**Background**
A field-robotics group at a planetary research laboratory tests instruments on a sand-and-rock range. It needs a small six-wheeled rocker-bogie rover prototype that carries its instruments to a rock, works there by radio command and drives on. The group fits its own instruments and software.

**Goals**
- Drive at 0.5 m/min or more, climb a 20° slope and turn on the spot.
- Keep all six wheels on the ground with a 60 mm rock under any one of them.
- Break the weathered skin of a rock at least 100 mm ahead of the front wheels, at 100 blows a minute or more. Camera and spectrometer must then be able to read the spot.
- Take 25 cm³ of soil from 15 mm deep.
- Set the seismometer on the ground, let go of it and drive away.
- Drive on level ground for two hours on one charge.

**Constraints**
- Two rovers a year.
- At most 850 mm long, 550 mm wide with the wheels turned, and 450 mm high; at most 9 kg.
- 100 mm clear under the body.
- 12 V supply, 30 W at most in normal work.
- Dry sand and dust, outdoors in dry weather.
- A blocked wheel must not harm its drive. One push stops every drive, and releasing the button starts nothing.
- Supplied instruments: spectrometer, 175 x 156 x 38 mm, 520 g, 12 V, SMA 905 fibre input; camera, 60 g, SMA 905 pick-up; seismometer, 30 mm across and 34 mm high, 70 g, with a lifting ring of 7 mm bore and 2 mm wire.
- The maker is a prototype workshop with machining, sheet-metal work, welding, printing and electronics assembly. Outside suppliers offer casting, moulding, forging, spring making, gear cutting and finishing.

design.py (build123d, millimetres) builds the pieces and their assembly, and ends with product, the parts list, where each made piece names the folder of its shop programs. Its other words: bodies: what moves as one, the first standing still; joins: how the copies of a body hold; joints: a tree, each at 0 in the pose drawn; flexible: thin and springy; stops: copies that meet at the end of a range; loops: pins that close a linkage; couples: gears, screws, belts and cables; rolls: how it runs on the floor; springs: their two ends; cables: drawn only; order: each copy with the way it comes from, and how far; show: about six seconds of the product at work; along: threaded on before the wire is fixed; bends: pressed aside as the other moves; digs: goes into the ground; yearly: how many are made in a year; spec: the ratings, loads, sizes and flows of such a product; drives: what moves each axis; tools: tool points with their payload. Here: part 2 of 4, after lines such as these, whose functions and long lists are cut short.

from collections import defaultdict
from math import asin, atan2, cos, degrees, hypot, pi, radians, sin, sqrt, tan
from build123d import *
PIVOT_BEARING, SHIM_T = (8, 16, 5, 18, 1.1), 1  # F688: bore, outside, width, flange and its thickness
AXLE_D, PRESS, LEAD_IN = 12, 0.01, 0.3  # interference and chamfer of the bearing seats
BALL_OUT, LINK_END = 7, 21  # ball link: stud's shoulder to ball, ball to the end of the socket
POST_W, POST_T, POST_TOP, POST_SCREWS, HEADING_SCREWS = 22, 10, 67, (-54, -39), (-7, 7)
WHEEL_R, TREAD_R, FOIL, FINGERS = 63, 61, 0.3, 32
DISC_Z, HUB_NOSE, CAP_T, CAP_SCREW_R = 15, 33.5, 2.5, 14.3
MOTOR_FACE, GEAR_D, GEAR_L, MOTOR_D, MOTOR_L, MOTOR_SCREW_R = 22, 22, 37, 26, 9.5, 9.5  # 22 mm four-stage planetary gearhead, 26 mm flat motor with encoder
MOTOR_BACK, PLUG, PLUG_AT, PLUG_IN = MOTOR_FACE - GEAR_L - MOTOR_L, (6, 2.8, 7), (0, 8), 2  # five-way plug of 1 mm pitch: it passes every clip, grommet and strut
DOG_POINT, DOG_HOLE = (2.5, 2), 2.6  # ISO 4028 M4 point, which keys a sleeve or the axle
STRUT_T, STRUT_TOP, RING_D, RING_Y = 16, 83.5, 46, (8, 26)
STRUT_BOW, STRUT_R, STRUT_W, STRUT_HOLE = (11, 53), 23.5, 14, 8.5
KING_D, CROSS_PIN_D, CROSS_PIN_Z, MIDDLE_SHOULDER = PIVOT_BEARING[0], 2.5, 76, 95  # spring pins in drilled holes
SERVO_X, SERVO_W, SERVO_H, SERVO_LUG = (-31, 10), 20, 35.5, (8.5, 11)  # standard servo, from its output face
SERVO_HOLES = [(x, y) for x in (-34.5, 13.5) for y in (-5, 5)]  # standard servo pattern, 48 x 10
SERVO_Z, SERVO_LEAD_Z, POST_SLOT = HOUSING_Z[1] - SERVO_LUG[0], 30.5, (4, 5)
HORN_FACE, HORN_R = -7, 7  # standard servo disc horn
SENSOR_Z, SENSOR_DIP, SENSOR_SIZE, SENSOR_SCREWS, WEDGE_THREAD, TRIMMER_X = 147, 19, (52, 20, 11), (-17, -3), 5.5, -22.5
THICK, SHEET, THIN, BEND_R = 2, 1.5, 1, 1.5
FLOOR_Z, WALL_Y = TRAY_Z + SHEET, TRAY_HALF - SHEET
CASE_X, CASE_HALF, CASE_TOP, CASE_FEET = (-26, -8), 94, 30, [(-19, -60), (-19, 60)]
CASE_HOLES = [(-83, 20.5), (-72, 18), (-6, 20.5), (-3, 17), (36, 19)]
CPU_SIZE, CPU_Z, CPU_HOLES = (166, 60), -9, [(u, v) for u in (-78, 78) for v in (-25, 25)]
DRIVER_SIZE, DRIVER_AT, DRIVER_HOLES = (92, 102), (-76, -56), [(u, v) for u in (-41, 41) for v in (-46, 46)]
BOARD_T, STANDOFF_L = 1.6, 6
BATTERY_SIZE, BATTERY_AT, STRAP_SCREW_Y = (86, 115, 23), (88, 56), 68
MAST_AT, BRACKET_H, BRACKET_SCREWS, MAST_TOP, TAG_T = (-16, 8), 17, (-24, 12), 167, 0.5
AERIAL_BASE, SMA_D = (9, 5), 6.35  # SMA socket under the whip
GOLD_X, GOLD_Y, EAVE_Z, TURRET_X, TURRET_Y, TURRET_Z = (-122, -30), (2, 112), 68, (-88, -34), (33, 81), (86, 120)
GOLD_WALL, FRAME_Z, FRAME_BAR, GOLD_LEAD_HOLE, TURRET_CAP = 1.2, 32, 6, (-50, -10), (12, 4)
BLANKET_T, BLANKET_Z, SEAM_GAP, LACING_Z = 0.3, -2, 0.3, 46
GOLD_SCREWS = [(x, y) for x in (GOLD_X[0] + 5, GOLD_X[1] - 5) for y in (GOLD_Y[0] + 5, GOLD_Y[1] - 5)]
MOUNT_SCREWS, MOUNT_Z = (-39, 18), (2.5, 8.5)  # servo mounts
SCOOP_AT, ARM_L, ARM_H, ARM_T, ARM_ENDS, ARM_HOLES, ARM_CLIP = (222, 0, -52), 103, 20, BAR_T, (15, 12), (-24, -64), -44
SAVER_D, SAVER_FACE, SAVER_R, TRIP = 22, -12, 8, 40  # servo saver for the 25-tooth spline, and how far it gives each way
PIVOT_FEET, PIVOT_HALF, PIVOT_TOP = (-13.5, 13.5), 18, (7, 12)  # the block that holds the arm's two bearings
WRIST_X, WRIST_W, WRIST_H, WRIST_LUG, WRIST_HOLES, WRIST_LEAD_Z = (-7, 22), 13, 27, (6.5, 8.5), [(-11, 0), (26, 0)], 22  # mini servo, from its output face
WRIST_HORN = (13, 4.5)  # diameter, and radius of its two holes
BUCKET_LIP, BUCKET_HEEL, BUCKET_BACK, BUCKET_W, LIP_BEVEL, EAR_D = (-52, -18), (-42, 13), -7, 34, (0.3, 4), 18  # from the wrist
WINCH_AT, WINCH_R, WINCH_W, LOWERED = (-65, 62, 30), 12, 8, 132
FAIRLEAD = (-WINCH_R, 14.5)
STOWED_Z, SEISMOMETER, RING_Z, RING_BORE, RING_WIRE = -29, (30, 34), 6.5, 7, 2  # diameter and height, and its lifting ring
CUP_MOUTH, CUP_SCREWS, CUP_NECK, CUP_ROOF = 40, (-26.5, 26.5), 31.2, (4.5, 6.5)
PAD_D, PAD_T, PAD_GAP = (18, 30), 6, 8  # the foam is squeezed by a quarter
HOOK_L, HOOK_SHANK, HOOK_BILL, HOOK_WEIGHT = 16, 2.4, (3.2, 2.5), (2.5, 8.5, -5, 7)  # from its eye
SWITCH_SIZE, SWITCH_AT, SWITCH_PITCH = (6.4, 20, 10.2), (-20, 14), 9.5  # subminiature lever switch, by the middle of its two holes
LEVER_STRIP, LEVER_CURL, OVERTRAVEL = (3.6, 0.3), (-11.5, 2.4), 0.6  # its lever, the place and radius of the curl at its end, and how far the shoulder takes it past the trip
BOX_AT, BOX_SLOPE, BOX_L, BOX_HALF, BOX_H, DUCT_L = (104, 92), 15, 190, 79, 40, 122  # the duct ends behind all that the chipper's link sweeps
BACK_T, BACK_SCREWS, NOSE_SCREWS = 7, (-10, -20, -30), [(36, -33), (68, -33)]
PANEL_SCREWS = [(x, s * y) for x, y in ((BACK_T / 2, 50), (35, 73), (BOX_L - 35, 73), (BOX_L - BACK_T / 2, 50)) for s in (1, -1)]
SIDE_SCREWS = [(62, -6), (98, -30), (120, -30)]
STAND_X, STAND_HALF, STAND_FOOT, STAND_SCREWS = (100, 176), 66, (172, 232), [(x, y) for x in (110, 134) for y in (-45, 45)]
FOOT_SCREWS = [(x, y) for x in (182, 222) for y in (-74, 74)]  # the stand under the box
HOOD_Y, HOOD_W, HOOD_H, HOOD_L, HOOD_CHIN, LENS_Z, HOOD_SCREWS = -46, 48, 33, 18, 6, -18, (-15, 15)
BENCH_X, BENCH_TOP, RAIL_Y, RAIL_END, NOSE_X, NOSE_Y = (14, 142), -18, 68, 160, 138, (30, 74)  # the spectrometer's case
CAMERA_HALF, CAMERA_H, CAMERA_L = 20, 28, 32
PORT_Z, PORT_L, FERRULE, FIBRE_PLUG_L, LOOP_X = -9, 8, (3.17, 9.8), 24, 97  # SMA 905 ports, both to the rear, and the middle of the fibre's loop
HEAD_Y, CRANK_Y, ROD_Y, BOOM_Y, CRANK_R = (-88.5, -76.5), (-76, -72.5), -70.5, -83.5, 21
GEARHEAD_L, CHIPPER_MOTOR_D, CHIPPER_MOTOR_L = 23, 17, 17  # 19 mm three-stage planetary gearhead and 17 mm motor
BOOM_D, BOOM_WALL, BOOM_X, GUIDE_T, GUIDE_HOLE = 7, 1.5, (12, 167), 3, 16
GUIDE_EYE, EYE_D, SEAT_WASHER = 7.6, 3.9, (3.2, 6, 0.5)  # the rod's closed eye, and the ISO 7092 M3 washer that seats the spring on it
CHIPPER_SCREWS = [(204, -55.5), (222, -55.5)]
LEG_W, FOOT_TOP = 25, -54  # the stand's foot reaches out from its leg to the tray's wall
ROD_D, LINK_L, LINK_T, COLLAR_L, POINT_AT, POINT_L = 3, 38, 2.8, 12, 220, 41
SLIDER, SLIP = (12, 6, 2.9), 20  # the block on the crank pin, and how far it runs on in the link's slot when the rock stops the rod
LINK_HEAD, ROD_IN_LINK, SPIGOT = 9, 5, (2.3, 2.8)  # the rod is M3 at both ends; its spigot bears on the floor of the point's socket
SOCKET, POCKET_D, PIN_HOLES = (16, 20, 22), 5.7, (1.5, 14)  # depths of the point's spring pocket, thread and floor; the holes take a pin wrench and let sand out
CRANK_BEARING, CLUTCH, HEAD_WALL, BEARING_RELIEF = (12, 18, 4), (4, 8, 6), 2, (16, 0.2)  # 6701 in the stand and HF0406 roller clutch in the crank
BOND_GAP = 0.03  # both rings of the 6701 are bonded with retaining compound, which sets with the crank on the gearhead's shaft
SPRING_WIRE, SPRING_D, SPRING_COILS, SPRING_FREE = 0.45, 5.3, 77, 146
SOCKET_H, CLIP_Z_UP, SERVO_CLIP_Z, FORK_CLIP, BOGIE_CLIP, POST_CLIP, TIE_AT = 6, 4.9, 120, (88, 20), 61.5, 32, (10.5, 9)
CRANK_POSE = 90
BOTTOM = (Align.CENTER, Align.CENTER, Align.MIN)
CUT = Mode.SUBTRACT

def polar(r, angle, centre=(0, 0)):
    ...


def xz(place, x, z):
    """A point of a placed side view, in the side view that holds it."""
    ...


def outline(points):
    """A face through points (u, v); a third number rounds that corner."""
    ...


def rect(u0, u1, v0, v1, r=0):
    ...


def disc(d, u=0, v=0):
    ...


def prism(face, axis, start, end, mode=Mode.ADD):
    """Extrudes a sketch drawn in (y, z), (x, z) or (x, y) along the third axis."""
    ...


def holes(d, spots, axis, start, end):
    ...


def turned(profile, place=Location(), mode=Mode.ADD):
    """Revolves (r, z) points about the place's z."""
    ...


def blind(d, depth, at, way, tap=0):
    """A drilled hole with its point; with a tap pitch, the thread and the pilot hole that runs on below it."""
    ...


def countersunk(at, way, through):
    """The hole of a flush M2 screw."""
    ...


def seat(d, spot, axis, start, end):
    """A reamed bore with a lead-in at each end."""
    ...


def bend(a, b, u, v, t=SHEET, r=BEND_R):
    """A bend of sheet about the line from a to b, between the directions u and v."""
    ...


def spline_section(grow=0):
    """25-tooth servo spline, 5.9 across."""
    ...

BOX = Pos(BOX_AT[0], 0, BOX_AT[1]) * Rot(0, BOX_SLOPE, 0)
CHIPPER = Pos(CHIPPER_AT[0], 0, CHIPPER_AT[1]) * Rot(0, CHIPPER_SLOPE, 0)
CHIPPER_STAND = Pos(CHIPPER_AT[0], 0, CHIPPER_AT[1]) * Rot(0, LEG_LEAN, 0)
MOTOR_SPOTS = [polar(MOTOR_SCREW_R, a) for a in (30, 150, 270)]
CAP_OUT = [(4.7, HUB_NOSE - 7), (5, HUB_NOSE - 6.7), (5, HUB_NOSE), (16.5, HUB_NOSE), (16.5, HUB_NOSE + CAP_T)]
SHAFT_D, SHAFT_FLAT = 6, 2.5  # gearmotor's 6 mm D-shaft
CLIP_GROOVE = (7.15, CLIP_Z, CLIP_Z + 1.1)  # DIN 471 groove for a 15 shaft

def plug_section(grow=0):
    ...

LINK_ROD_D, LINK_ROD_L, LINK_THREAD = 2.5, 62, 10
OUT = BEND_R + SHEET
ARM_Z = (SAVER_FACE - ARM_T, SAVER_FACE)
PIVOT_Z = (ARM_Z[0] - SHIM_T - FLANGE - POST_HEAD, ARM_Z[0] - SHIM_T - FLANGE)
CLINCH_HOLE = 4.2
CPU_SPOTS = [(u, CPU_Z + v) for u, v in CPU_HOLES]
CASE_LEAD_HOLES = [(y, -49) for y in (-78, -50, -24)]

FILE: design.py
def make_case():
    """An upright pan, open to the rear, with the processor board in it."""
    (back, face), y = CASE_X, CASE_HALF - 2 * THICK
    x, low, high = face - 2 * THICK, FLOOR_Z + 2 * THICK, CASE_TOP - 2 * THICK
    with BuildPart() as part:
        prism([rect(-y, y, low + 1, high - 1), rect(1 - y, y - 1, low, high)], "x", face - THICK, face)
        for side, z, skin in ((1, high, CASE_TOP), (-1, low, FLOOR_Z)):
            bend((x, side * y, low + 1), (x, side * y, high - 1), (1, 0, 0), (0, side, 0), THICK, THICK)
            prism(rect(back + 6, x, low + 1, high - 1), "y", *sorted((side * CASE_HALF, side * (CASE_HALF - THICK))))
            bend((x, 1 - y, z), (x, y - 1, z), (1, 0, 0), (0, 0, side), THICK, THICK)
            prism(rect(back, x, 1 - y, y - 1), "z", *sorted((skin, skin - side * THICK)))
        holes(CLINCH_HOLE, CPU_SPOTS, "x", face - THICK, face)
        holes(14, CASE_LEAD_HOLES, "x", face - THICK, face)
        holes(2.5, CASE_HOLES, "x", face - THICK, face)
        holes(CLINCH_HOLE, CASE_FEET, "z", FLOOR_Z, FLOOR_Z + THICK)
        holes(3.4, [(MAST_AT[0] - 2, MAST_AT[1] + v) for v in BRACKET_SCREWS], "z", CASE_TOP - THICK, CASE_TOP)
    return part.part


def board(size, spots):
    with BuildPart() as part:
        prism(rect(-size[0] / 2, size[0] / 2, -size[1] / 2, size[1] / 2), "z", 0, BOARD_T)
        holes(3.2, spots, "z", 0, BOARD_T)
    return part.part


def make_processor_board():
    return board(CPU_SIZE, CPU_HOLES)


def make_driver_board():
    return board(DRIVER_SIZE, DRIVER_HOLES)


def make_battery_strap():
    half, y, top = 12, BATTERY_SIZE[1] / 2 + 0.5, BATTERY_SIZE[2]
    x = BATTERY_SIZE[0] / 2 + 0.3
    with BuildPart() as part:
        prism([rect(-half, half, BEND_R - y, y - BEND_R), rect(BEND_R - x, x - BEND_R, -half, half)], "z", top, top + SHEET)
        for s in (1, -1):
            bend((s * (x - BEND_R), -half, top - BEND_R), (s * (x - BEND_R), half, top - BEND_R), (0, 0, 1), (s, 0, 0))
            prism(rect(-half, half, top - 11, top - BEND_R), "x", *sorted((s * x, s * (x + SHEET))))
            bend((-half, s * (y - BEND_R), top - BEND_R), (half, s * (y - BEND_R), top - BEND_R), (0, 0, 1), (0, s, 0))
            prism(rect(-half, half, OUT, top - BEND_R), "y", *sorted((s * y, s * (y + SHEET))))
            bend((-half, s * (y + OUT), OUT), (half, s * (y + OUT), OUT), (0, 0, -1), (0, -s, 0))
            prism(rect(-half, half, *sorted((s * (y + OUT), s * (STRAP_SCREW_Y + 6)))), "z", 0, SHEET)
        holes(CLINCH_HOLE, [(0, s * STRAP_SCREW_Y) for s in (1, -1)], "z", 0, SHEET)
    return part.part


def make_mast_bracket():
    """Insulates the mast, which with its crosspiece is the video transmitter's top-loaded quarter-wave aerial."""
    (a, b), top = BRACKET_SCREWS, BRACKET_H
    with BuildPart() as part:
        prism(outline([(a - 5, 0), (a + 5, 0), (a + 5, top - 5, 3.2), (b - 4, top - 5, 3.2), (b - 4, 0), (b + 4, 0), (b + 4, top), (5, top, 2.2), (5, top + 9), (-5, top + 9), (-5, top, 2.2), (a - 5, top)]), "x", -7, 7)
        for y in BRACKET_SCREWS:
            blind(3, 6, (-2, y, 0), (0, 0, 1), 0.5)
        holes(4, [(0, 0)], "z", top - 5, top + 9)
    return part.part


MAST_BASE = CASE_TOP + BRACKET_H + 9 + TAG_T
MAST_FOOT, MAST_RELIEF, MAST_SOCKET = [(1.5, -8), (2, -7.5), (2, 0), (3.5, 0), (3.5, 19)], (1.5, -1.5, 0), 10
MAST_D, MAST_Z = 4.5, (MAST_BASE + MAST_FOOT[-1][1] - MAST_SOCKET, MAST_TOP + 5)


def make_mast_foot():
    r, z0, z1 = MAST_RELIEF
    with BuildPart() as part:
        turned([(0, MAST_FOOT[0][1]), *MAST_FOOT, (0, MAST_FOOT[-1][1])])
        turned([(r, z0), (3, z0), (3, z1), (r, z1)], mode=CUT)
        blind(MAST_D + 0.1, MAST_SOCKET, (0, 0, MAST_FOOT[-1][1]), (0, 0, -1))
    return part.part


def make_mast():
    with BuildPart() as part:
        Cylinder(MAST_D / 2, MAST_Z[1] - MAST_Z[0], align=BOTTOM)
    return part.part


CROSSPIECE, CROSSPIECE_BORE = [(5, -10), (5, 20), (3.4, 21), (3.4, 40)], (5, 10)
CROSSPIECE_AT = Rot(0, 82, 0)


def make_crosspiece():
    """Turned about z; it sits on the mast's tip at a slant."""
    with BuildPart() as part:
        turned([(0, CROSSPIECE[0][1]), *CROSSPIECE, (0, CROSSPIECE[-1][1])])
        blind(*CROSSPIECE_BORE, (0, 0, CROSSPIECE[-1][1]), (0, 0, -1))
        up = CROSSPIECE_AT.inverse().z_axis.direction
        blind(MAST_D + 0.1, 7, up * -7, up)
    return part.part


MAST_SLEEVE, MAST_SLEEVE_Z, SLEEVE_BEAD = (6.5, MAST_D + 0.1, 19), 112, (7.5, 1.2)


def make_mast_sleeve():
    d, bore, length = MAST_SLEEVE
    with BuildPart() as part:
        Cylinder(d / 2, length, align=BOTTOM)
        for z in (0, length - SLEEVE_BEAD[1]):
            prism(disc(SLEEVE_BEAD[0]), "z", z, z + SLEEVE_BEAD[1])
        holes(bore, [(0, 0)], "z", 0, length)
    return part.part


def gold_levels(floor, grow=0):
    """The rear housing from the floor up, as ends in x, ends in y and height: a box, a hipped roof and a turret."""
    inset, rise = TURRET_CAP
    cap = [(a + inset, b - inset) for a, b in (TURRET_X, TURRET_Y)]
    return [(GOLD_X, GOLD_Y, floor), (GOLD_X, GOLD_Y, EAVE_Z + grow / 2), *[(TURRET_X, TURRET_Y, z + grow / 2) for z in TURRET_Z], (*cap, TURRET_Z[1] + rise + grow)]


def gold_shape(grow, floor):
    with BuildPart() as shape:
        loft([Pos(0, 0, z) * rect(xs[0] - grow, xs[1] + grow, ys[0] - grow, ys[1] + grow) for xs, ys, z in gold_levels(floor, grow)], ruled=True)
    return shape.part


def make_gold_housing():
    """The shell that the foil is folded over"""
    skin, room = gold_shape(0, FLOOR_Z), gold_shape(-GOLD_WALL, FLOOR_Z - 1)
    with BuildPart() as part:
        add(skin)
        add(room, mode=CUT)
        prism([rect(x - 4.5, x + 4.5, y - 4.5, y + 4.5) for x, y in GOLD_SCREWS], "z", FLOOR_Z, FLOOR_Z + 12)
        holes(2.3, GOLD_SCREWS, "z", FLOOR_Z, FLOOR_Z + 12)
        holes(10, [GOLD_LEAD_HOLE], "y", GOLD_Y[0] - 1, GOLD_Y[0] + 3)  # for the leads of the winch and its switch
    return part.part


def blanket_flap(axis, end):
    """One side of the blanket, folded down from the top over the edges of the shell; gives the line where it leaves the top."""
    out, across = (Vector(*v, 0) for v in ((1, 0), (0, 1))[::1 - 2 * axis])
    edges = [[out * plan[axis][end] + across * v + Vector(0, 0, z) for v in (plan[1 - axis][0] + SEAM_GAP, plan[1 - axis][1] - SEAM_GAP)] for *plan, z in gold_levels(BLANKET_Z)[::-1]]
    out *= 2 * end - 1
    ways = [out] + [(b[0] - a[0] - across * (b[0] - a[0]).dot(across)).normalized() for a, b in zip(edges, edges[1:])]
    normals = [Vector(0, 0, w.dot(out)) - out * w.Z for w in ways]
    backs = []
    for edge, before, after, u, v in zip(edges, ways, ways[1:], normals, normals[1:]):
        sense = 1 if after.dot(u) < 0 else -1
        radius = BLANKET_T * (1 if sense > 0 else 2)
        backs.append(radius * tan(radians(before.get_angle(after)) / 2))
        bend(*[p - before * backs[-1] - u * sense * radius for p in edge], u * sense, v * sense, BLANKET_T, BLANKET_T)
    for upper, lower, along, normal, start, stop in zip(edges, edges[1:], ways[1:], normals[1:], backs, backs[1:] + [0]):
        extrude(Face(Wire.make_polygon([p + along * start for p in upper] + [p - along * stop for p in lower[::-1]])), amount=BLANKET_T, dir=normal)
    return tuple(edges[0][0] - out * backs[0])[axis]


def make_blanket():
    """Cut flat as a cross and folded: a top and four flaps, which meet in a seam at each corner."""
    # The seams are closed with polyimide tape, which is not drawn
    top = gold_levels(BLANKET_Z)[-1][2]
    with BuildPart() as part:
        folds = [blanket_flap(axis, end) for axis in (0, 1) for end in (0, 1)]
        prism(rect(*folds), "z", top, top + BLANKET_T)
    return part.part


def make_gold_frame():
    """Bars along the housing's edges, which cover the foil's seams and hold them down."""
    skin, room, bar = gold_shape(BLANKET_T + 1.3, FRAME_Z), gold_shape(BLANKET_T + 0.1, FRAME_Z - 1), FRAME_BAR
    with BuildPart() as part:
        add(skin)
        add(room, mode=CUT)
        prism(rect(TURRET_X[0] - 9, TURRET_X[1] + 9, TURRET_Y[0] - 9, TURRET_Y[1] + 9), "z", TURRET_Z[1] - 1, TURRET_Z[1] + 9, CUT)
        for axis, (a, b), (c, d) in (("y", GOLD_X, TURRET_X), ("x", GOLD_Y, TURRET_Y)):
            a, b, c, d = a + bar - 1, b - bar + 1, c + bar - 2, d - bar + 2
            prism(outline([(a, FRAME_Z + bar), (b, FRAME_Z + bar), (b, EAVE_Z), (d, TURRET_Z[0] - 1), (c, TURRET_Z[0] - 1), (a, EAVE_Z)]), axis, -200, 200, CUT)
            prism(rect(c, d, TURRET_Z[0] + 4, TURRET_Z[1] + 9), axis, -200, 200, CUT)
    return part.part


# ======================================================== Scoop and winch (drawn in their servo's frame)
def servo_mount(height, arch):
    """Two posts for a servo that lies on its side; y points down to the floor."""
    a, b = SERVO_X[0] - 0.5, SERVO_X[1] + 0.5
    half = SERVO_W / 2 + 0.5
    with BuildPart() as part:
        prism(rect(a - 11, b + 11, -half - 4, height), "z", *MOUNT_Z)
        prism(rect(a, b, -half, half + 9 * (not arch), 3.2), "z", *MOUNT_Z, CUT)
        if arch:
            prism(rect(a, b, half + 8, height + 9, 3.2), "z", *MOUNT_Z, CUT)
        holes(3, SERVO_HOLES + [FAIRLEAD] * arch, "z", *MOUNT_Z)
        for x in MOUNT_SCREWS:
            blind(3, 6, (x, height, sum(MOUNT_Z) / 2), (0, -1, 0), 0.5)
    return part.part


def make_scoop_mount():
    return servo_mount(SCOOP_AT[2] - FLOOR_Z, False)


def make_winch_mount():
    return servo_mount(WINCH_AT[2] - FLOOR_Z, True)


# The rover stands still to dig. The arm hangs straight down and the wrist sweeps the bucket through the soil, 20 deep on level ground, with 7 N at the lip at most.
# The bucket comes up mouth upward with its 33 cm3, and the wrist turns it over to empty it.
# A stone that the rover drives it against meets 6 to 7 N: the servo saver gives before the servo does, and the arm swings up and clear either way.
def make_scoop_pivot():
    """Its two bearings carry the arm, so that the servo only turns it."""
    floor, (half, top) = SCOOP_AT[2] - FLOOR_Z, PIVOT_TOP
    with BuildPart() as part:
        prism(outline([(-PIVOT_HALF, floor), (PIVOT_HALF, floor), (PIVOT_HALF, 0, 3), (half, -top, 5), (-half, -top, 5), (-PIVOT_HALF, 0, 3)]), "z", *PIVOT_Z)
        seat(PIVOT_BEARING[1] - PRESS, (0, 0), "z", *PIVOT_Z)
        for x in PIVOT_FEET:
            blind(3, 6, (x, floor, sum(PIVOT_Z) / 2), (0, -1, 0), 0.5)
    return part.part


SAVER_SPOTS = [(-SAVER_R, 0), (SAVER_R, 0)]


def make_scoop_arm():
    with BuildPart() as part:
        prism(rect(-ARM_L - ARM_ENDS[0], ARM_ENDS[1], -ARM_H / 2, ARM_H / 2, 8), "z", *ARM_Z)
        prism(rect(WRIST_X[0] - ARM_L - 0.3, WRIST_X[1] - ARM_L + 0.3, -WRIST_W / 2 - 0.3, WRIST_W / 2 + 0.3, 2.2), "z", *ARM_Z, CUT)
        holes(2, [(x - ARM_L, y) for x, y in WRIST_HOLES], "z", *ARM_Z)
        holes(12, [(x, 0) for x in ARM_HOLES], "z", *ARM_Z)
        seat(PIVOT_BEARING[0], (0, 0), "z", *ARM_Z)
        for spot in SAVER_SPOTS:
            countersunk((*spot, ARM_Z[0]), (0, 0, 1), ARM_T)
    return part.part


def bucket_side(wall=0):
    """The bucket seen along the wrist, or with a wall the room in it, whose front is bevelled to the lip."""
    (lip, mouth), (heel, low), (land, bevel) = BUCKET_LIP, BUCKET_HEEL, LIP_BEVEL
    rake = atan2(heel - lip, low - mouth)

    def front(y):
        return lip + (y - mouth) * tan(rake) + wall / cos(rake), y
    edge = [front(mouth + bevel), (lip + land, mouth)] if wall else [BUCKET_LIP]
    return outline([(BUCKET_BACK - wall, mouth), (BUCKET_BACK - wall, low - wall, 6.2 - wall), (*front(low - wall), 8 - wall), *edge])


def make_scoop():
    """A bucket, milled from the solid; its heel stays inside the lip's circle."""
    with BuildPart() as part:
        prism(bucket_side(), "z", -BUCKET_W, -THICK)
        prism(bucket_side(SHEET), "z", SHEET - BUCKET_W, -THICK, CUT)
    return part.part


def make_scoop_cheek():
    """The bucket's second side, welded on all round so that no sand runs out; its ear goes on the wrist's horn."""
    with BuildSketch() as plan:
        add(bucket_side())
        Circle(EAR_D / 2)
        make_hull()
    with BuildPart() as part:
        prism(plan.faces()[0], "z", -THICK, 0)
        holes(2.4, [(0, s * WRIST_HORN[1]) for s in (1, -1)], "z", -THICK, 0)
    return part.part


# The winch draws the seismometer into the foam until its shoulder works the switch, and stops; the foam then keeps about 3 N on cord and hook.
SWITCH_SPOTS = [(SWITCH_AT[0] + s * SWITCH_PITCH / 2, SWITCH_AT[1]) for s in (1, -1)]


def make_cup():
    """On a slope the seismometer slides down the bell, which ends flush with the tray's hole; the web carries the switch."""
    foot, mouth, neck, (roof, top), half = FLOOR_Z - STOWED_Z, CUP_MOUTH / 2, CUP_NECK / 2, CUP_ROOF, SWITCH_SIZE[0] / 2
    (y, z), reach = SWITCH_AT, SWITCH_SIZE[1] / 2 - 1
    with BuildPart() as part:
        turned([(0, foot), (mouth + 1.5, foot), (neck + 1.5, -3), (neck + 1.5, top), (0, top)])
        prism(rect(CUP_SCREWS[0] - 4.5, CUP_SCREWS[1] + 4.5, -4.5, 4.5, 2), "z", foot, foot + 12)
        prism(outline([(y + reach, -12), (y + reach, z + 4), (y - reach, z + 4), (y - reach, top)]), "x", half, half + 7)
        turned([(0, foot), (mouth, foot), (neck, -3), (neck, roof), (PAD_D[0] / 2, roof), (PAD_D[0] / 2, top), (0, top)], mode=CUT)
        prism(rect(-half - 0.4, half, -mouth, 0), "z", 0, top, CUT)
        holes(1.7, SWITCH_SPOTS, "x", half, half + 7)
        holes(2.3, [(x, 0) for x in CUP_SCREWS], "z", foot, foot + 12)
    return part.part


def make_stow_pad():
    """Open where the switch's lever comes through."""
    with BuildPart() as part:
        prism(disc(PAD_D[1]), "z", 0, PAD_T)
        prism([disc(PAD_D[0]), rect(-PAD_GAP / 2, PAD_GAP / 2, -PAD_D[1], 0)], "z", 0, PAD_T, CUT)
    return part.part


HOOK_Z = RING_Z + sqrt(RING_BORE ** 2 - THICK ** 2) / 2 + HOOK_L


def make_hook():
    """An off-load hook. Under load its throat hangs below the eye and the lip keeps the ring; when the cord goes slack, its weight swings the bill out."""
    (inner, outer, low, high), (tip, depth), r = HOOK_WEIGHT, HOOK_BILL, RING_WIRE / 2 + 0.1
    back, bottom, throat = -r - HOOK_SHANK, -HOOK_L - depth, r - HOOK_L
    with BuildPart() as part:
        prism(outline([(back, 3, 2), (inner, 3, 1), (inner, high, 1.5), (outer, high, 1.5), (outer, low, 2), (-r, low, 1), (-r, throat), (tip, throat), (tip, bottom, 1.5), (back, bottom, 2)]), "z", 0, THICK)
        holes(2 * r, [(0, throat)], "z", 0, THICK)
        holes(2, [(0, 0)], "z", 0, THICK)
    return part.part


WINCH_DRUM = (WINCH_R - 0.5, WINCH_R + 3, 1.5)  # core, flange radius, flange thickness
CORD_HOLES = [polar(WINCH_R + 0.5, 90 + a) for a in (-12, 12)]  # the cord's end is knotted through these, behind three dead turns

def make_winch_drum():
    core, rim, t = WINCH_DRUM
    with BuildPart() as part:
        turned([(2, 0), (rim, 0), (rim, -t), (core, -t), (core, t - WINCH_W), (rim, t - WINCH_W), (rim, -WINCH_W), (2, -WINCH_W)])
        holes(2.4, [(-HORN_R, 0), (HORN_R, 0)], "z", -WINCH_W, 0)
        holes(1.5, CORD_HOLES, "z", -t, 0)
    return part.part


# ======================================================== Instrument box
BOX_LEAD_HOLE = (160, 20)


def make_box():
    t, r, out, top = THIN, THIN, 2 * THIN, -THIN
    y, z = BOX_HALF - out, out - BOX_H
    with BuildPart() as part:
        prism(rect(0, BOX_L - out, -y, y), "z", -BOX_H, t - BOX_H)
        for side in (1, -1):
            bend((0, side * y, z), (BOX_L - out, side * y, z), (0, 0, -1), (0, side, 0), t, r)
            prism(rect(0, BOX_L - out, z, top), "y", *sorted((side * BOX_HALF, side * (BOX_HALF - t))))
        bend((BOX_L - out, -y, z), (BOX_L - out, y, z), (0, 0, -1), (1, 0, 0), t, r)
        prism(rect(-y, y, z, top), "x", BOX_L - t, BOX_L)
        holes(2.9, [(BACK_T / 2 + 0.5, z) for z in BACK_SCREWS] + SIDE_SCREWS, "y", -BOX_HALF, BOX_HALF)
        holes(3.4, STAND_SCREWS, "z", -BOX_H, t - BOX_H)
        holes(12, [BOX_LEAD_HOLE], "z", -BOX_H, t - BOX_H)
        prism(rect(22, STAND_X[0] - 6, -56, 56, 8), "z", -BOX_H, t - BOX_H, CUT)  # the spectrometer sheds its heat here
        holes(16, [(HOOD_Y, LENS_Z)], "x", BOX_L - t, BOX_L)
        holes(2.9, [(HOOD_Y + v, LENS_Z) for v in HOOD_SCREWS] + NOSE_SCREWS, "x", BOX_L - t, BOX_L)
    return part.part


def make_box_back():
    y, low, top = BOX_HALF - THIN, THIN - BOX_H, -THIN
    with BuildPart() as part:
        prism(outline([(-y, top), (-y, low, 1.5), (y, low, 1.5), (y, top)]), "x", 0, BACK_T)
        prism(rect(11 - y, y - 11, low + 3, top - 10, 4.5), "x", 1.5, BACK_T, CUT)
        for side in (1, -1):
            for z in BACK_SCREWS:
                blind(2.5, 6, (BACK_T / 2 + 0.5, side * y, z), (0, -side, 0), 0.45)
        for spot in PANEL_SCREWS[:2]:
            blind(2, 5, (*spot, top), (0, 0, -1), 0.4)
    return part.part


PANEL_TOP = SHEET - THIN


def make_panel():
    with BuildPart() as part:
        prism(rect(-1, BOX_L + 1, -BOX_HALF - 1, BOX_HALF + 1, 1), "z", -THIN, PANEL_TOP)
        for spot in PANEL_SCREWS:
            countersunk((*spot, PANEL_TOP), (0, 0, -1), SHEET)
    return part.part


def make_stand():
    """A bridge under the sloping box, drawn at the body's x and z."""
    y, under = STAND_HALF - OUT, -BOX_H - OUT
    a, b = (xz(BOX, x, under) for x in STAND_X)
    up = (sin(radians(BOX_SLOPE)), 0, cos(radians(BOX_SLOPE)))
    z = FLOOR_Z + OUT
    with BuildPart() as part:
        extrude(BOX * Pos(0, 0, -BOX_H) * rect(*STAND_X, -y, y), amount=-SHEET)
        for s in (1, -1):
            bend((a[0], s * y, a[1]), (b[0], s * y, b[1]), up, (0, s, 0))
            prism(outline([a, b, (STAND_FOOT[1], z), (STAND_FOOT[0], z)]), "y", *sorted((s * STAND_HALF, s * (STAND_HALF - SHEET))))
            bend((STAND_FOOT[0], s * (STAND_HALF + BEND_R), z), (STAND_FOOT[1], s * (STAND_HALF + BEND_R), z), (0, 0, -1), (0, -s, 0))
            prism(rect(*STAND_FOOT, *sorted((s * (STAND_HALF + BEND_R), s * (STAND_HALF + 14)))), "z", FLOOR_Z, FLOOR_Z + SHEET)
        holes(32, [(201, -32)], "y", -STAND_HALF, STAND_HALF)
        holes(CLINCH_HOLE, FOOT_SCREWS, "z", FLOOR_Z, FLOOR_Z + SHEET)
        for d, spot in [(3.4, s) for s in STAND_SCREWS] + [(12, BOX_LEAD_HOLE)]:
            extrude(BOX * Pos(0, 0, -BOX_H) * disc(d, *spot), amount=-SHEET, mode=CUT)
    return part.part


HOOD_MOUTH = [(-LENS_Z - THIN, HOOD_L), (-LENS_Z - THIN - HOOD_H, HOOD_CHIN)]


def make_hood():
    """z points out of the box's front, y up, from the lens."""
    top = HOOD_MOUTH[0][0]
    with BuildPart() as part:
        prism(outline([(top - HOOD_H, 0), (top, 0), *HOOD_MOUTH]), "x", -HOOD_W / 2, HOOD_W / 2)
        prism(rect(1.5 - HOOD_W / 2, HOOD_W / 2 - 1.5, top - HOOD_H + 1.5, top - 1.5, 3.2), "z", 2, HOOD_L, CUT)
        holes(16, [(0, 0)], "z", 0, 2)
        holes(2.9, [(v, 0) for v in HOOD_SCREWS], "z", 0, 2)
    return part.part


# ======================================================== Chipper
# The motor winds the crank back through a roller clutch against the spring, 2.7 to 4.7 N and 0.09 N m at most. Past dead centre the crank runs ahead, and the spring throws the rod.
# The spring reaches down into the point's barrel. Its coils work between 410 and 720 MPa, a safety of 1.2 for millions of blows.
# A rock 5 to 20 short of the end of the 42 stroke takes 0.07 to 0.09 J, and the block runs on in the link's slot. A nearer rock stalls the motor, which the controller then cuts.
# A stroke that misses swings the crank on against the spring, some 310 degrees in all, and the clutch takes it up where it comes to rest: nothing strikes.
CHIPPER_FACE, CHIPPER_MOTOR_SCREWS, PILOT_HOLE = HEAD_Y[1] - CRANK_BEARING[2] - HEAD_WALL, [(0, -5.5), (0, 5.5)], 6
HEAD_FLOOR, CRANK_SEAT = CHIPPER_FACE + HEAD_WALL - BEARING_RELIEF[1], CRANK_BEARING[1] + BOND_GAP
LEG_SOLE = [xz(CHIPPER_STAND.inverse(), x, z) for x, z in ((CHIPPER_SCREWS[1][0] + 8, FLOOR_Z + 2), (CHIPPER_SCREWS[0][0] - 6, FLOOR_Z + 2), (CHIPPER_SCREWS[0][0] - 6, -50))]
LEG_X, LEG_Y, LEG_POCKETS = (LEG_SOLE[2][0] + 14, LEG_SOLE[0][0]), HEAD_Y[1] - LEG_W, (-18, -37)


def make_chipper_stand():
    feet, leg = [xz(CHIPPER_STAND.inverse(), *spot) for spot in CHIPPER_SCREWS], LEG_X
    boom = CHIPPER_STAND.inverse() * CHIPPER
    r, width = CRANK_SEAT / 2, CRANK_BEARING[2]
    with BuildPart() as part:
        prism(outline([(-13, 12), *[xz(boom, *p) for p in ((9, 12), (22, 6), (22, -7))], (leg[1], -13, 4.5), *LEG_SOLE, (leg[0], -58, 4.5), (leg[0], -13)]), "y", -WALL_Y, HEAD_Y[1])
        prism(rect(-40, 40, FOOT_TOP, 20), "y", -WALL_Y, LEG_Y, CUT)
        prism(rect(-40, 40, -14, 20), "y", LEG_Y, HEAD_Y[0], CUT)
        prism([rect(LEG_Y + 3, HEAD_Y[1] - 3, z - 16, z, 3.2) for z in LEG_POCKETS], "x", leg[1] - 6, 30, CUT)
        holes(19.2, [(0, 0)], "y", HEAD_Y[0], CHIPPER_FACE)
        holes(PILOT_HOLE, [(0, 0)], "y", CHIPPER_FACE, HEAD_Y[1])
        turned([(0, 0), (r + LEAD_IN, 0), (r, -LEAD_IN), (r, -width), (0, -width)], Pos(0, HEAD_Y[1], 0) * Rot(-90, 0, 0), CUT)
        holes(BEARING_RELIEF[0], [(0, 0)], "y", HEAD_FLOOR, HEAD_Y[1])
        for x, z in CHIPPER_MOTOR_SCREWS:
            countersunk((x, HEAD_FLOOR, z), (0, -1, 0), HEAD_WALL)
        turned([(0, 0), (BOOM_D / 2 + 0.05, 0), (BOOM_D / 2 + 0.05, 12), (0, 12)], boom * Pos(BOOM_X[0], BOOM_Y, 0) * Rot(0, 90, 0), CUT)
        for x, z in feet:
            blind(3, 6, (x, -WALL_Y, z), (0, 1, 0), 0.5)
    return part.part


def make_boom():
    with BuildPart() as part:
        Cylinder(BOOM_D / 2, BOOM_X[1] - BOOM_X[0], align=BOTTOM)
        holes(BOOM_D - 2 * BOOM_WALL, [(0, 0)], "z", 0, BOOM_X[1])
    return part.part


def make_guide():
    """A sighting ring; the rod runs in a closed eye in its corner."""
    lug = BOOM_Y - ROD_Y - GUIDE_EYE
    with BuildPart() as part:
        prism(outline([(11, -11, 1), (11, 11, 1), (-11, 11, 1), (-11, 5.5, 2.2), (lug - 5.5, 5.5, 2), (lug - 5.5, -5.5, 2), (-11, -5.5, 2.2), (-11, -11, 1)]), "z", 0, GUIDE_T)
        holes(GUIDE_HOLE, [(0, 0)], "z", 0, GUIDE_T)
        holes(BOOM_D + 0.1, [(lug, 0)], "z", 0, GUIDE_T)
        holes(EYE_D, [(-GUIDE_EYE, -GUIDE_EYE)], "z", 0, GUIDE_T)
    return part.part


CRANK_T, CRANK_W = CRANK_Y[1] - CRANK_Y[0], 13
HUB_D, HUB_Z = CRANK_BEARING[0] - BOND_GAP, (HEAD_Y[1] - CRANK_BEARING[2] + 0.3 - CRANK_Y[0], HEAD_Y[1] - CRANK_Y[0])
CLUTCH_SEAT = CLUTCH[1] - 0.02


def make_crank():
    """Its hub runs in the stand's bearing and holds the roller clutch, so that the gearhead's shaft carries torque only."""
    with BuildPart() as part:
        prism([disc(CRANK_W), disc(CRANK_W, CRANK_R, 0), rect(0, CRANK_R, -CRANK_W / 2, CRANK_W / 2)], "z", 0, CRANK_T)
        prism(disc(CRANK_W), "z", HUB_Z[1], 0)
        prism(disc(HUB_D), "z", *HUB_Z)
        seat(CLUTCH_SEAT, (0, 0), "z", HUB_Z[0], CRANK_T)
        holes(3, [(CRANK_R, 0)], "z", 0, CRANK_T)
    return part.part


def stadium(start, end, width):
    return [disc(width, start + width / 2, 0), disc(width, end - width / 2, 0), rect(start + width / 2, end - width / 2, -width / 2, width / 2)]


def make_slider():
    length, width, thick = SLIDER
    with BuildPart() as part:
        prism(stadium(-length / 2, length / 2, width - 0.08), "z", -thick / 2, thick / 2)
        holes(4.05, [(0, 0)], "z", -thick, thick)
    return part.part


ROD_X = (LINK_L - ROD_IN_LINK, POINT_AT + SOCKET[2])
ROD_L, LINK_TAPPED = ROD_X[1] - ROD_X[0], ROD_IN_LINK + 1


def make_rod_link():
    """x = 0 is the crank pin, with the block at the slot's rear end."""
    length, width, _ = SLIDER
    tail = (width - length) / 2
    with BuildPart() as part:
        prism([disc(10, tail, 0), rect(tail, LINK_L, -5, 5)], "z", -LINK_T / 2, LINK_T / 2)
        prism(rect(LINK_L - LINK_HEAD, LINK_L, -5, 5), "z", -3, 3)
        prism(stadium(-length / 2, SLIP + length / 2, width), "z", -3, 3, CUT)
        blind(ROD_D, LINK_TAPPED, (LINK_L, 0, 0), (-1, 0, 0), 0.5)
    return part.part


ROD = [(ROD_D / 2 - 0.4, 0), (ROD_D / 2, 0.4), (ROD_D / 2, ROD_L - SPIGOT[1] - 0.35), (SPIGOT[0] / 2, ROD_L - SPIGOT[1]), (SPIGOT[0] / 2, ROD_L)]
ROD_THREADS = [(0, ROD_IN_LINK + COLLAR_L + 1), (ROD_L - SPIGOT[1], ROD_L - SOCKET[2] + SOCKET[0] - 1)]


def make_rod():
    with BuildPart() as part:
        turned([(0, 0), *ROD, (0, ROD_L)])
    return part.part


COLLAR_D = 6


def make_rod_collar():
    """Tapped through: the rod's lock nut."""
    with BuildPart() as part:
        Cylinder(COLLAR_D / 2, COLLAR_L, align=BOTTOM)
        holes(ROD_D, [(0, 0)], "z", 0, COLLAR_L)
    return part.part


POINT = [(0.3, POINT_L), (2.1, 24), (2.1, 21), (3.75, 19.5), (3.75, 0)]
SOCKET_D = (POCKET_D, ROD_D, ROD_D - 0.5)


def make_point():
    """Screwed down onto the rod's spigot, which takes the blow; it comes off to be changed."""
    with BuildPart() as part:
        turned([(0, POINT_L), *POINT, (0, 0)])
        for d, depth in zip(SOCKET_D, SOCKET):
            holes(d, [(0, 0)], "z", 0, depth)
        holes(PIN_HOLES[0], [(0, PIN_HOLES[1])], "x", -POINT[-1][0], POINT[-1][0])
    return part.part


ROD_REST = (BOOM_X[1] + SEAT_WASHER[2] / 2, -GUIDE_EYE - 0.15)
CRANK_PIN = polar(CRANK_R, CRANK_POSE)
ROD_TILT = atan2(ROD_REST[1] - CRANK_PIN[1], ROD_REST[0] - CRANK_PIN[0])
SPRING_SEAT = (BOOM_X[1] + SEAT_WASHER[2] - CRANK_PIN[0]) / cos(ROD_TILT) + SPRING_D / 2 * abs(tan(ROD_TILT))  # along the rod from the crank pin
SPRING_END = POINT_AT + SOCKET[0]


def make_spring():
    with BuildPart() as part:
        Cylinder(SPRING_D / 2, SPRING_END - SPRING_SEAT, align=BOTTOM)
        holes(SPRING_D - 2 * SPRING_WIRE, [(0, 0)], "z", 0, SPRING_FREE)
    return part.part


# ======================================================== Bought parts
def make_screw(kind, d, length):
    """ISO 4762 cap, ISO 7380 button, ISO 7045 pan, ISO 7046 countersunk, or ISO 4026 set screw."""
    r, tip = d / 2, 0.12 * d
    shank = [(0, -length), (r - tip, -length), (r, tip - length)]
    head = {"cap": [(r, 0), (0.9 * d, 0), (0.9 * d, 0.9 * d), (0.8 * d, d), (0, d)],
            "button": [(r, 0), (0.94 * d, 0), (0.94 * d, 0.08 * d), (0.8 * d, 0.3 * d), (0.4 * d, 0.55 * d), (0, 0.55 * d)],
            "pan": [(r, 0), (0.95 * d, 0), (0.95 * d, 0.36 * d), (0.58 * d, 0.8 * d), (0, 0.8 * d)],
            "flat": [(r, -0.6 * d), (0.95 * d, -0.15 * d), (0.95 * d, 0), (0, 0)], "set": [(r, 0), (0, 0)]}[kind]
    top = head[-1][1]
    with BuildPart() as part:
        turned(shank + head)
        prism(outline([polar((0.28 if kind == "set" else 0.36) * d, a) for a in range(0, 360, 60)]), "z", top - 0.4 * d, top, CUT)
    return part.part


def make_ring(bore, outside, height, below=0):
    with BuildPart() as part:
        turned([(bore / 2, -below), (outside / 2, -below), (outside / 2, height), (bore / 2, height)])
    return part.part


def make_inner_ring(size):
    bore, outside, width = size[:3]
    land, track = ((bore + share * (outside - bore)) / 2 for share in (0.32, 0.2))
    with BuildPart() as part:
        turned([(bore / 2, 0), (land, 0), (land, 0.3 * width), (track, 0.3 * width), (track, 0.7 * width), (land, 0.7 * width), (land, width), (bore / 2, width)])
    return part.part


def make_outer_ring(size):
    """With its balls and seals; a flange, if it has one, lies at z = 0."""
    bore, outside, width = size[:3]
    race, shield = (bore + 0.6 * (outside - bore)) / 2, (bore + 0.32 * (outside - bore)) / 2 + 0.05
    track, a, b = (bore + 0.2 * (outside - bore)) / 2 + 0.03, 0.7 * width - 0.02, 0.3 * width + 0.02
    balls = [(shield, a), (track, a), (track, b), (shield, b)]
    flange = [(size[3] / 2, 0), (size[3] / 2, size[4]), (outside / 2, size[4])] if len(size) > 3 else [(outside / 2, 0)]
    with BuildPart() as part:
        turned([(shield, 0.3), (race, 0.3), (race, 0), *flange, (outside / 2, width), (race, width), (race, width - 0.3), (shield, width - 0.3), *balls])
    return part.part


def make_circlip():
    with BuildPart() as part:
        turned([(CLIP_GROOVE[0], 0), (8.8, 0), (8.8, 1), (CLIP_GROOVE[0], 1)])
        prism(rect(0, 10, -1, 1), "z", 0, 1, CUT)
    return part.part


def make_rivet():
    grip = 2 * FOIL
    with BuildPart() as part:
        turned([(0, 1.2), (1, 0.9), (1.75, 0), (1, 0), (1, -grip), (1.75, -grip), (1, -grip - 0.9), (0, -grip - 1.2)])
    return part.part


def make_spring_pin(length):
    """ISO 8752, as it sits in its hole; the slit is closed up."""
    r = CROSS_PIN_D / 2
    with BuildPart() as part:
        turned([(r - 0.5, 0), (r - 0.2, 0), (r + 0.01, 0.5), (r + 0.01, length - 0.5), (r - 0.2, length), (r - 0.5, length)])
    return part.part


def make_dog_screw():
    """ISO 4028 M4x6."""
    r, length = DOG_POINT[0] / 2, DOG_POINT[1]
    with BuildPart() as part:
        turned([(0, -4 - length), (r, -4 - length), (r, -4), (1.6, -4), (2, -3.6), (2, 0), (0, 0)])
        prism(outline([polar(1.15, a) for a in range(0, 360, 60)]), "z", -1.6, 0, CUT)
    return part.part


def make_clinch_nut():
    with BuildPart() as part:
        turned([(1.5, -0.9), (2.1, -0.9), (2.1, 0), (3.15, 0), (3.15, 1.5), (1.5, 1.5)])
    return part.part


def make_shoulder_screw(length, head):
    """6 head, 4 shoulder, M3; z = 0 at the shoulder's foot."""
    with BuildPart() as part:
        turned([(0, -CRANK_T), (1.5, -CRANK_T), (1.5, 0), (1.995, 0), (1.995, length), (3, length), (3, length + head), (0, length + head)])
        prism(outline([polar(1.15, a) for a in range(0, 360, 60)]), "z", length + head - 1.8, length + head, CUT)
    return part.part


def make_wheel_motor():
    step = MOTOR_FACE - GEAR_L
    with BuildPart() as part:
        turned([(0, MOTOR_BACK), (MOTOR_D / 2, MOTOR_BACK), (MOTOR_D / 2, step), (GEAR_D / 2, step), (GEAR_D / 2, MOTOR_FACE), (5.45, MOTOR_FACE), (5.45, MOTOR_FACE + 2),
                (3.02, MOTOR_FACE + 2), (3.02, MOTOR_FACE - 10), (0, MOTOR_FACE - 10)])
        holes(2, MOTOR_SPOTS, "z", MOTOR_FACE - 4, MOTOR_FACE)
        prism(plug_section(-PRESS), "z", MOTOR_BACK, MOTOR_BACK + PLUG_IN, CUT)
    return part.part


def make_motor_plug():
    with BuildPart() as part:
        prism(plug_section(), "z", MOTOR_BACK + PLUG_IN - PLUG[2], MOTOR_BACK + PLUG_IN)
    return part.part


def make_wheel_shaft():
    with BuildPart() as part:
        prism(disc(SHAFT_D), "z", MOTOR_FACE - 9.9, HUB_NOSE + CAP_T)
        prism(rect(SHAFT_FLAT, SHAFT_D, -SHAFT_D, SHAFT_D), "z", CAP_OUT[0][1] - 0.3, HUB_NOSE + CAP_T, CUT)
    return part.part


def servo_case(ends, width, height, lug, spots, hole, lead_z):
    with BuildPart() as part:
        prism(rect(*ends, -width / 2, width / 2, 2.5), "z", 0, height)
        prism(rect(spots[0][0] - hole, spots[-1][0] + hole, 1 - width / 2, width / 2 - 1, 1), "z", *lug)
        holes(hole, spots, "z", *lug)
        holes(5.94, [(0, 0)], "z", 0, 10)
        prism(disc(5, 0, lead_z), "x", ends[1], ends[1] + 1.5)
        holes(2.4, [(0, lead_z)], "x", ends[1], ends[1] + 1.5)
    return part.part


def make_servo():
    return servo_case(SERVO_X, SERVO_W, SERVO_H, SERVO_LUG, SERVO_HOLES, 3.4, SERVO_LEAD_Z)


def make_wrist_servo():
    return servo_case(WRIST_X, WRIST_W, WRIST_H, WRIST_LUG, WRIST_HOLES, 2.4, WRIST_LEAD_Z)


SPLINE_L, SAVER_WEB = 4.2, 1.5


def make_servo_spline():
    with BuildPart() as part:
        prism(disc(5.9), "z", 0, 9.9)
        prism(spline_section(), "z", -SPLINE_L, 0)
        holes(3, [(0, 0)], "z", -SPLINE_L, 6 - SPLINE_L)
    return part.part


def make_saver_hub():
    """A spring inside holds its peg in the middle of the ring's slot."""
    web = -SPLINE_L - SAVER_WEB
    with BuildPart() as part:
        turned([(1.7, -0.5), (SAVER_D / 2, -0.5), (SAVER_D / 2, -2), (4.5, -2), (4.5, SAVER_FACE + 2.5), (3.2, SAVER_FACE + 2.5), (3.2, web), (1.7, web)])
        prism(disc(3, 0, SAVER_R), "z", -4, -2)
        prism(spline_section(0.02), "z", -SPLINE_L, 0, CUT)
    return part.part


def make_saver_ring():
    with BuildPart() as part:
        turned([(4.53, -2.05), (SAVER_D / 2, -2.05), (SAVER_D / 2, SAVER_FACE), (6.1, SAVER_FACE), (6.1, SAVER_FACE + 2.3), (4.53, SAVER_FACE + 2.3)])
        revolve(Rot(0, 0, 90 - TRIP) * (Plane.XZ * rect(SAVER_R - 1.6, SAVER_R + 1.6, -4.2, -2)), Axis.Z, 2 * TRIP, mode=CUT)
        holes(3.04, [polar(SAVER_R, 90 + s * TRIP) for s in (1, -1)], "z", -4.2, -2)
        holes(2, SAVER_SPOTS, "z", SAVER_FACE, SAVER_FACE + 6)
    return part.part


def make_servo_horn(d=20, r=HORN_R):
    with BuildPart() as part:
        turned([(0, 9.9), (2.95, 9.9), (2.95, -0.5), (d / 4, -0.5), (d / 4, -3), (d / 2, -3), (d / 2, HORN_FACE), (0, HORN_FACE)])
        holes(2, [(-r, 0), (r, 0)], "z", HORN_FACE, -3)
    return part.part


def make_proximity_sensor():
    length, width, height = SENSOR_SIZE
    with BuildPart() as part:
        prism(rect(-length / 2, length / 2, -width / 2, width / 2, 2), "z", 0, height)
        holes(2.4, [(x, 0) for x in SENSOR_SCREWS], "z", 0, height)
        holes(4.4, [(x, 0) for x in SENSOR_SCREWS], "z", height - 2.5, height)
        holes(5, [(-4.5, height / 2), (4.5, height / 2)], "x", length / 2 - 1, length / 2)
        prism(disc(5, TRIMMER_X, 0), "z", height, height + 2.5)
        prism(rect(TRIMMER_X - 0.4, TRIMMER_X + 0.4, -3, 3), "z", height + 1.5, height + 2.5, CUT)
    return part.part


def make_ball_stud():
    with BuildPart() as part:
        turned([(0, -5), (1.5, -5), (1.5, 0), (2.8, 0), (2.8, 1.5), (1.1, 2.5), (1.1, BALL_OUT - 1), (0, BALL_OUT - 1)])
        with Locations((0, 0, BALL_OUT)):
            Sphere(3)
    return part.part


def make_ball_socket():
    """z runs down its shank; the eye is open along y."""
    with BuildPart() as part:
        prism(disc(10), "y", -1.6, 1.6)
        turned([(0, 4), (1.6, 4), (2, 9), (3, 11), (3, LINK_END), (0, LINK_END)])
        Sphere(3.03, mode=CUT)
        holes(LINK_ROD_D, [(0, 0)], "z", LINK_END - LINK_THREAD, LINK_END)
    return part.part


def make_heading_sensor():
    with BuildPart() as part:
        loft([Pos(0, 0, z) * rect(-a, a, -b, b) for z, a, b in ((0, 4.5, 10), (11, 10, 12), (18, 6, 8))], ruled=True)
        holes(2.4, [(0, y) for y in HEADING_SCREWS], "z", 0, 20)
        holes(4.4, [(0, y) for y in HEADING_SCREWS], "z", 4, 20)
    return part.part


def make_whip():
    foot = AERIAL_BASE[1]
    with BuildPart() as part:
        rings = [(r, 24 + 2.5 * k + dz) for k in range(4) for r, dz in ((4.3 - 0.2 * k, 0), (3.6 - 0.2 * k, 1))]
        cap = [(r, 83 + 2.5 * k + dz) for k in range(2) for r, dz in ((3.3, 0), (2.8, 0.5), (3.3, 1))]
        turned([(0, foot + 6), (SMA_D / 2, foot + 6), (SMA_D / 2, foot), (5.7, foot), *rings, (3.4, 34), (2.7, 76), (3.3, 76), *cap, (3.3, 88), (2.5, 89), (0, 89)])
    return part.part


def make_aerial_base():
    """The stud earths its shell and the braid; the core comes in at the side to the insulated centre contact."""
    d, high = AERIAL_BASE
    with BuildPart() as part:
        turned([(0, -6), (2, -6), (2, 0), (d / 2, 0), (d / 2, high), (SMA_D / 2, high), (SMA_D / 2, high + 5), (2.3, high + 5), (2.3, high + 3), (0, high + 3)])
        prism(disc(3.2, 0, high / 2), "x", 0, d / 2 + 3)
    return part.part


def make_solder_tag():
    with BuildPart() as part:
        prism([disc(7.5), rect(0, 10, -1.5, 1.5)], "z", 0, TAG_T)
        holes(4.3, [(0, 0)], "z", 0, TAG_T)
    return part.part


def make_cable_bush():
    """Slit along one side, so that it goes over the lead."""
    with BuildPart() as part:
        Cylinder(STRUT_HOLE / 2 + 0.2, STRUT_T, align=BOTTOM)
        prism([disc(4), rect(0, STRUT_HOLE, -0.1, 0.1)], "z", 0, STRUT_T, CUT)
    return part.part


def make_clip():
    """Self-adhesive; the wires run along x, and snap in through the gap."""
    with BuildPart() as part:
        prism(rect(-5, 5, -6, 6, 1), "z", 0, 0.8)
        prism(disc(9.4, 0, CLIP_Z_UP), "x", -2, 2)
        holes(7.8, [(0, CLIP_Z_UP)], "x", -2, 2)
        prism(rect(-0.8, 0.8, CLIP_Z_UP, 2 * CLIP_Z_UP), "x", -2, 2, CUT)
    return part.part


def make_tie(core, loom, apart):
    """Round a core and the leads beside it."""
    with BuildSketch() as inside:
        Circle(core / 2)
        add(disc(loom, apart, 0))
        make_hull()
    with BuildPart() as part:
        prism(offset(inside.faces()[0], 0.9, mode=Mode.PRIVATE).faces()[0], "z", -1.5, 1.5)
        prism(inside.faces()[0], "z", -2, 2, CUT)
    return part.part


def make_grommet(hole, sheet):
    r = hole / 2
    with BuildPart() as part:
        turned([(r - 1.5, -1.2), (r + 1, -1.2), (r + 1, 0), (r, 0), (r, sheet), (r + 1, sheet), (r + 1, sheet + 1.2), (r - 1.5, sheet + 1.2)])
    return part.part


def make_screw_eye():
    """z = 0 is its shoulder."""
    reach = MOUNT_Z[0] - HORN_FACE + WINCH_W / 2
    with BuildPart() as part:
        turned([(0, -5), (1.5, -5), (1.5, 0), (2.2, 0), (2.2, 1), (1, 1), (1, reach - 2), (0, reach - 2)])
        prism(disc(6, 0, reach), "y", -1.1, 1.1)
        holes(2, [(0, reach)], "y", -2, 2)
    return part.part


def make_unit(size, r=2, tapped=(), d=3):
    """A cased unit that stands on z = 0, with tapped holes below."""
    with BuildPart() as part:
        prism(rect(-size[0] / 2, size[0] / 2, -size[1] / 2, size[1] / 2, r), "z", 0, size[2])
        holes(d, tapped, "z", 0, 6)
    return part.part


def make_battery():
    with BuildPart() as part:
        Box(*BATTERY_SIZE, align=BOTTOM)
        fillet(part.edges(), 4)
    return part.part


def fibre_port(place):
    """SMA 905 socket, 1/4-36; the place is its mouth."""
    turned([(0, 0), (SMA_D / 2, 0), (SMA_D / 2, -PORT_L), (0, -PORT_L)], place)
    turned([(0, 0), (FERRULE[0] / 2 + 0.01, 0), (FERRULE[0] / 2 + 0.01, -FERRULE[1]), (0, -FERRULE[1])], place, CUT)


PORTS = [Pos(x - PORT_L, y, PORT_Z) * Rot(0, -90, 0) for x, y in ((BOX_L - THIN - CAMERA_L, HOOD_Y), (NOSE_X, -HOOD_Y))]  # of camera and spectrometer
CAMERA = Pos(BOX_L - THIN, HOOD_Y, LENS_Z) * Rot(0, 90, 0) * Rot(0, 0, 90)
CAMERA_TAP = (PANEL_SCREWS[-1][1] - HOOD_Y, -THIN - LENS_Z, PANEL_SCREWS[-1][0] - BOX_L + THIN)


def make_spectrometer():
    """A low bench between two rails, and a head in front; the fibre's loop lies on the bench."""
    wall = BOX_HALF - THIN
    with BuildPart() as part:
        prism(rect(*BENCH_X, -RAIL_Y, RAIL_Y), "z", THIN - BOX_H, BENCH_TOP)
        prism([rect(BENCH_X[0], RAIL_END, *sorted((s * RAIL_Y, s * wall))) for s in (1, -1)], "z", 3 - BOX_H, -THIN)
        prism(rect(*NOSE_Y, 3 - BOX_H, -THIN), "x", NOSE_X, BOX_L - THIN)
        fibre_port(PORTS[1])
        holes(2, PANEL_SCREWS[2:-1], "z", -THIN - 5, 0)
        holes(3, STAND_SCREWS, "z", THIN - BOX_H, THIN - BOX_H + 7)
        holes(2.5, NOSE_SCREWS, "x", BOX_L - THIN - 8, BOX_L)
        for s in (1, -1):
            holes(2.5, SIDE_SCREWS, "y", *sorted((s * wall, s * (wall - 7))))
    return part.part


def make_camera():
    """A beam splitter behind the lens sends the middle of the picture into the fibre port."""
    x, top, z = CAMERA_TAP
    with BuildPart() as part:
        prism(rect(-CAMERA_HALF, CAMERA_HALF, -CAMERA_H / 2, CAMERA_H / 2, 2), "z", -CAMERA_L, 0)
        prism(rect(x - 4, x + 4, 2 * z, 0), "y", CAMERA_H / 2, top)
        fibre_port(CAMERA.inverse() * PORTS[0])
        turned([(0, 0), (7.5, 0), (7.5, 9), (6, 9), (6, 8), (0, 8)])
        holes(2.5, [(v, 0) for v in HOOD_SCREWS], "z", -6, 0)
        holes(2, [(x, z)], "y", top - 5, top)
    return part.part


def make_fibre_plug():
    """SMA 905 with its nut and boot; z = 0 is the port's mouth."""
    d, length = FERRULE
    with BuildPart() as part:
        prism(outline([polar(4.6, a) for a in range(0, 360, 60)]), "z", -5, 3)
        holes(SMA_D, [(0, 0)], "z", -5, 0.2)
        turned([(0, -length), (d / 2, -length), (d / 2, 0.2), (2.6, 0.2), (2.6, 11), (1.5, FIBRE_PLUG_L), (0, FIBRE_PLUG_L)])
    return part.part


def make_transmitter():
    with BuildPart() as part:
        prism(rect(-6, 6, -11, 11, 1), "z", 0, 13)
        for y in (-7, 3):
            turned([(0, 13), (1.9, 13), (1.9, 13.6), (1.1, 14.4), (0, 14.4)], Pos(0, y, 0))
    return part.part


def make_cable_duct():
    with BuildPart() as part:
        prism(rect(0, DUCT_L, 0, 7), "y", -6, 0)
        prism(rect(0, DUCT_L, 0.8, 6.2), "y", -5.2, -0.8, CUT)
        add([Solid.make_box(1.8, 4, 6.4, Plane((2 + 4 * k, -6.5, 0.8))) for k in range(DUCT_L // 4)], mode=CUT)
    return part.part


def make_seismometer():
    r, height = SEISMOMETER[0] / 2, SEISMOMETER[1]
    with BuildPart() as part:
        turned([(0, 2), (2.5, 2), (2.5, 0), (r - 1, 0), (r, -3), (r, -height), (0, -height)])
        with Locations((0, 0, RING_Z)):
            Torus((RING_BORE + RING_WIRE) / 2, RING_WIRE / 2, rotation=(0, 90, 0))
    return part.part


SWITCH_TOP = SWITCH_AT[1] + 2.9
LEVER_ROOT = (SWITCH_AT[0] - SWITCH_SIZE[1] / 2 + 2, SWITCH_TOP - SWITCH_SIZE[2])


def lever_tab(mode=Mode.ADD):
    """The lever's end, which is fixed in the switch's case."""
    (width, t), (y, z) = LEVER_STRIP, LEVER_ROOT
    prism(rect(y, y + t, z, z + 4), "x", -width / 2, width / 2, mode)

def make_stow_switch():
    (thick, length, height), y = SWITCH_SIZE, SWITCH_AT[0]
    with BuildPart() as part:
        prism(rect(y - length / 2, y + length / 2, SWITCH_TOP - height, SWITCH_TOP, 0.5), "x", -thick / 2, thick / 2)
        prism([rect(-1, 1, y + v - 0.25, y + v + 0.25) for v in (-8, 0, 8)], "z", SWITCH_TOP, SWITCH_TOP + 3.5)
        holes(2.35, SWITCH_SPOTS, "x", -thick, thick)
        lever_tab(CUT)
    return part.part


def make_stow_lever():
    """Drawn where it trips."""
    (width, t), (tip, r), (root, under) = LEVER_STRIP, LEVER_CURL, LEVER_ROOT
    middle = r - OVERTRAVEL
    strip = outline([(root, under), (root + 2, under), (tip - r + t, middle + t), (tip - r + t, middle), (tip - r, middle), (root + 2, under - t), (root, under - t)])
    curl = disc(2 * r, tip, middle) - disc(2 * (r - t), tip, middle) - rect(tip - r, tip + r, middle, middle + r)
    with BuildPart() as part:
        prism(strip, "x", -width / 2, width / 2)
        prism(curl.faces()[0], "x", -width / 2, width / 2)
        lever_tab()
    return part.part


def make_chipper_gearhead():
    with BuildPart() as part:
        turned([(0, -GEARHEAD_L), (9.5, -GEARHEAD_L), (9.5, 0), (PILOT_HOLE / 2 - 0.015, 0), (PILOT_HOLE / 2 - 0.015, 1.5), (2.02, 1.5), (2.02, -8), (0, -8)])
        holes(2, CHIPPER_MOTOR_SCREWS, "z", -5, 0)
    return part.part


def make_chipper_motor():
    end = -GEARHEAD_L - CHIPPER_MOTOR_L
    with BuildPart() as part:
        turned([(0, end), (7, end), (7, end + 2), (CHIPPER_MOTOR_D / 2, end + 3), (CHIPPER_MOTOR_D / 2, -GEARHEAD_L), (0, -GEARHEAD_L)])
    return part.part


def make_chipper_shaft():
    """Round and hardened: the clutch's rollers run on it."""
    r, end = CLUTCH[0] / 2 - 0.003, CRANK_Y[1] - CHIPPER_FACE - 0.5
    with BuildPart() as part:
        turned([(0, -7.9), (r, -7.9), (r, end - LEAD_IN), (r - LEAD_IN, end), (0, end)])
    return part.part
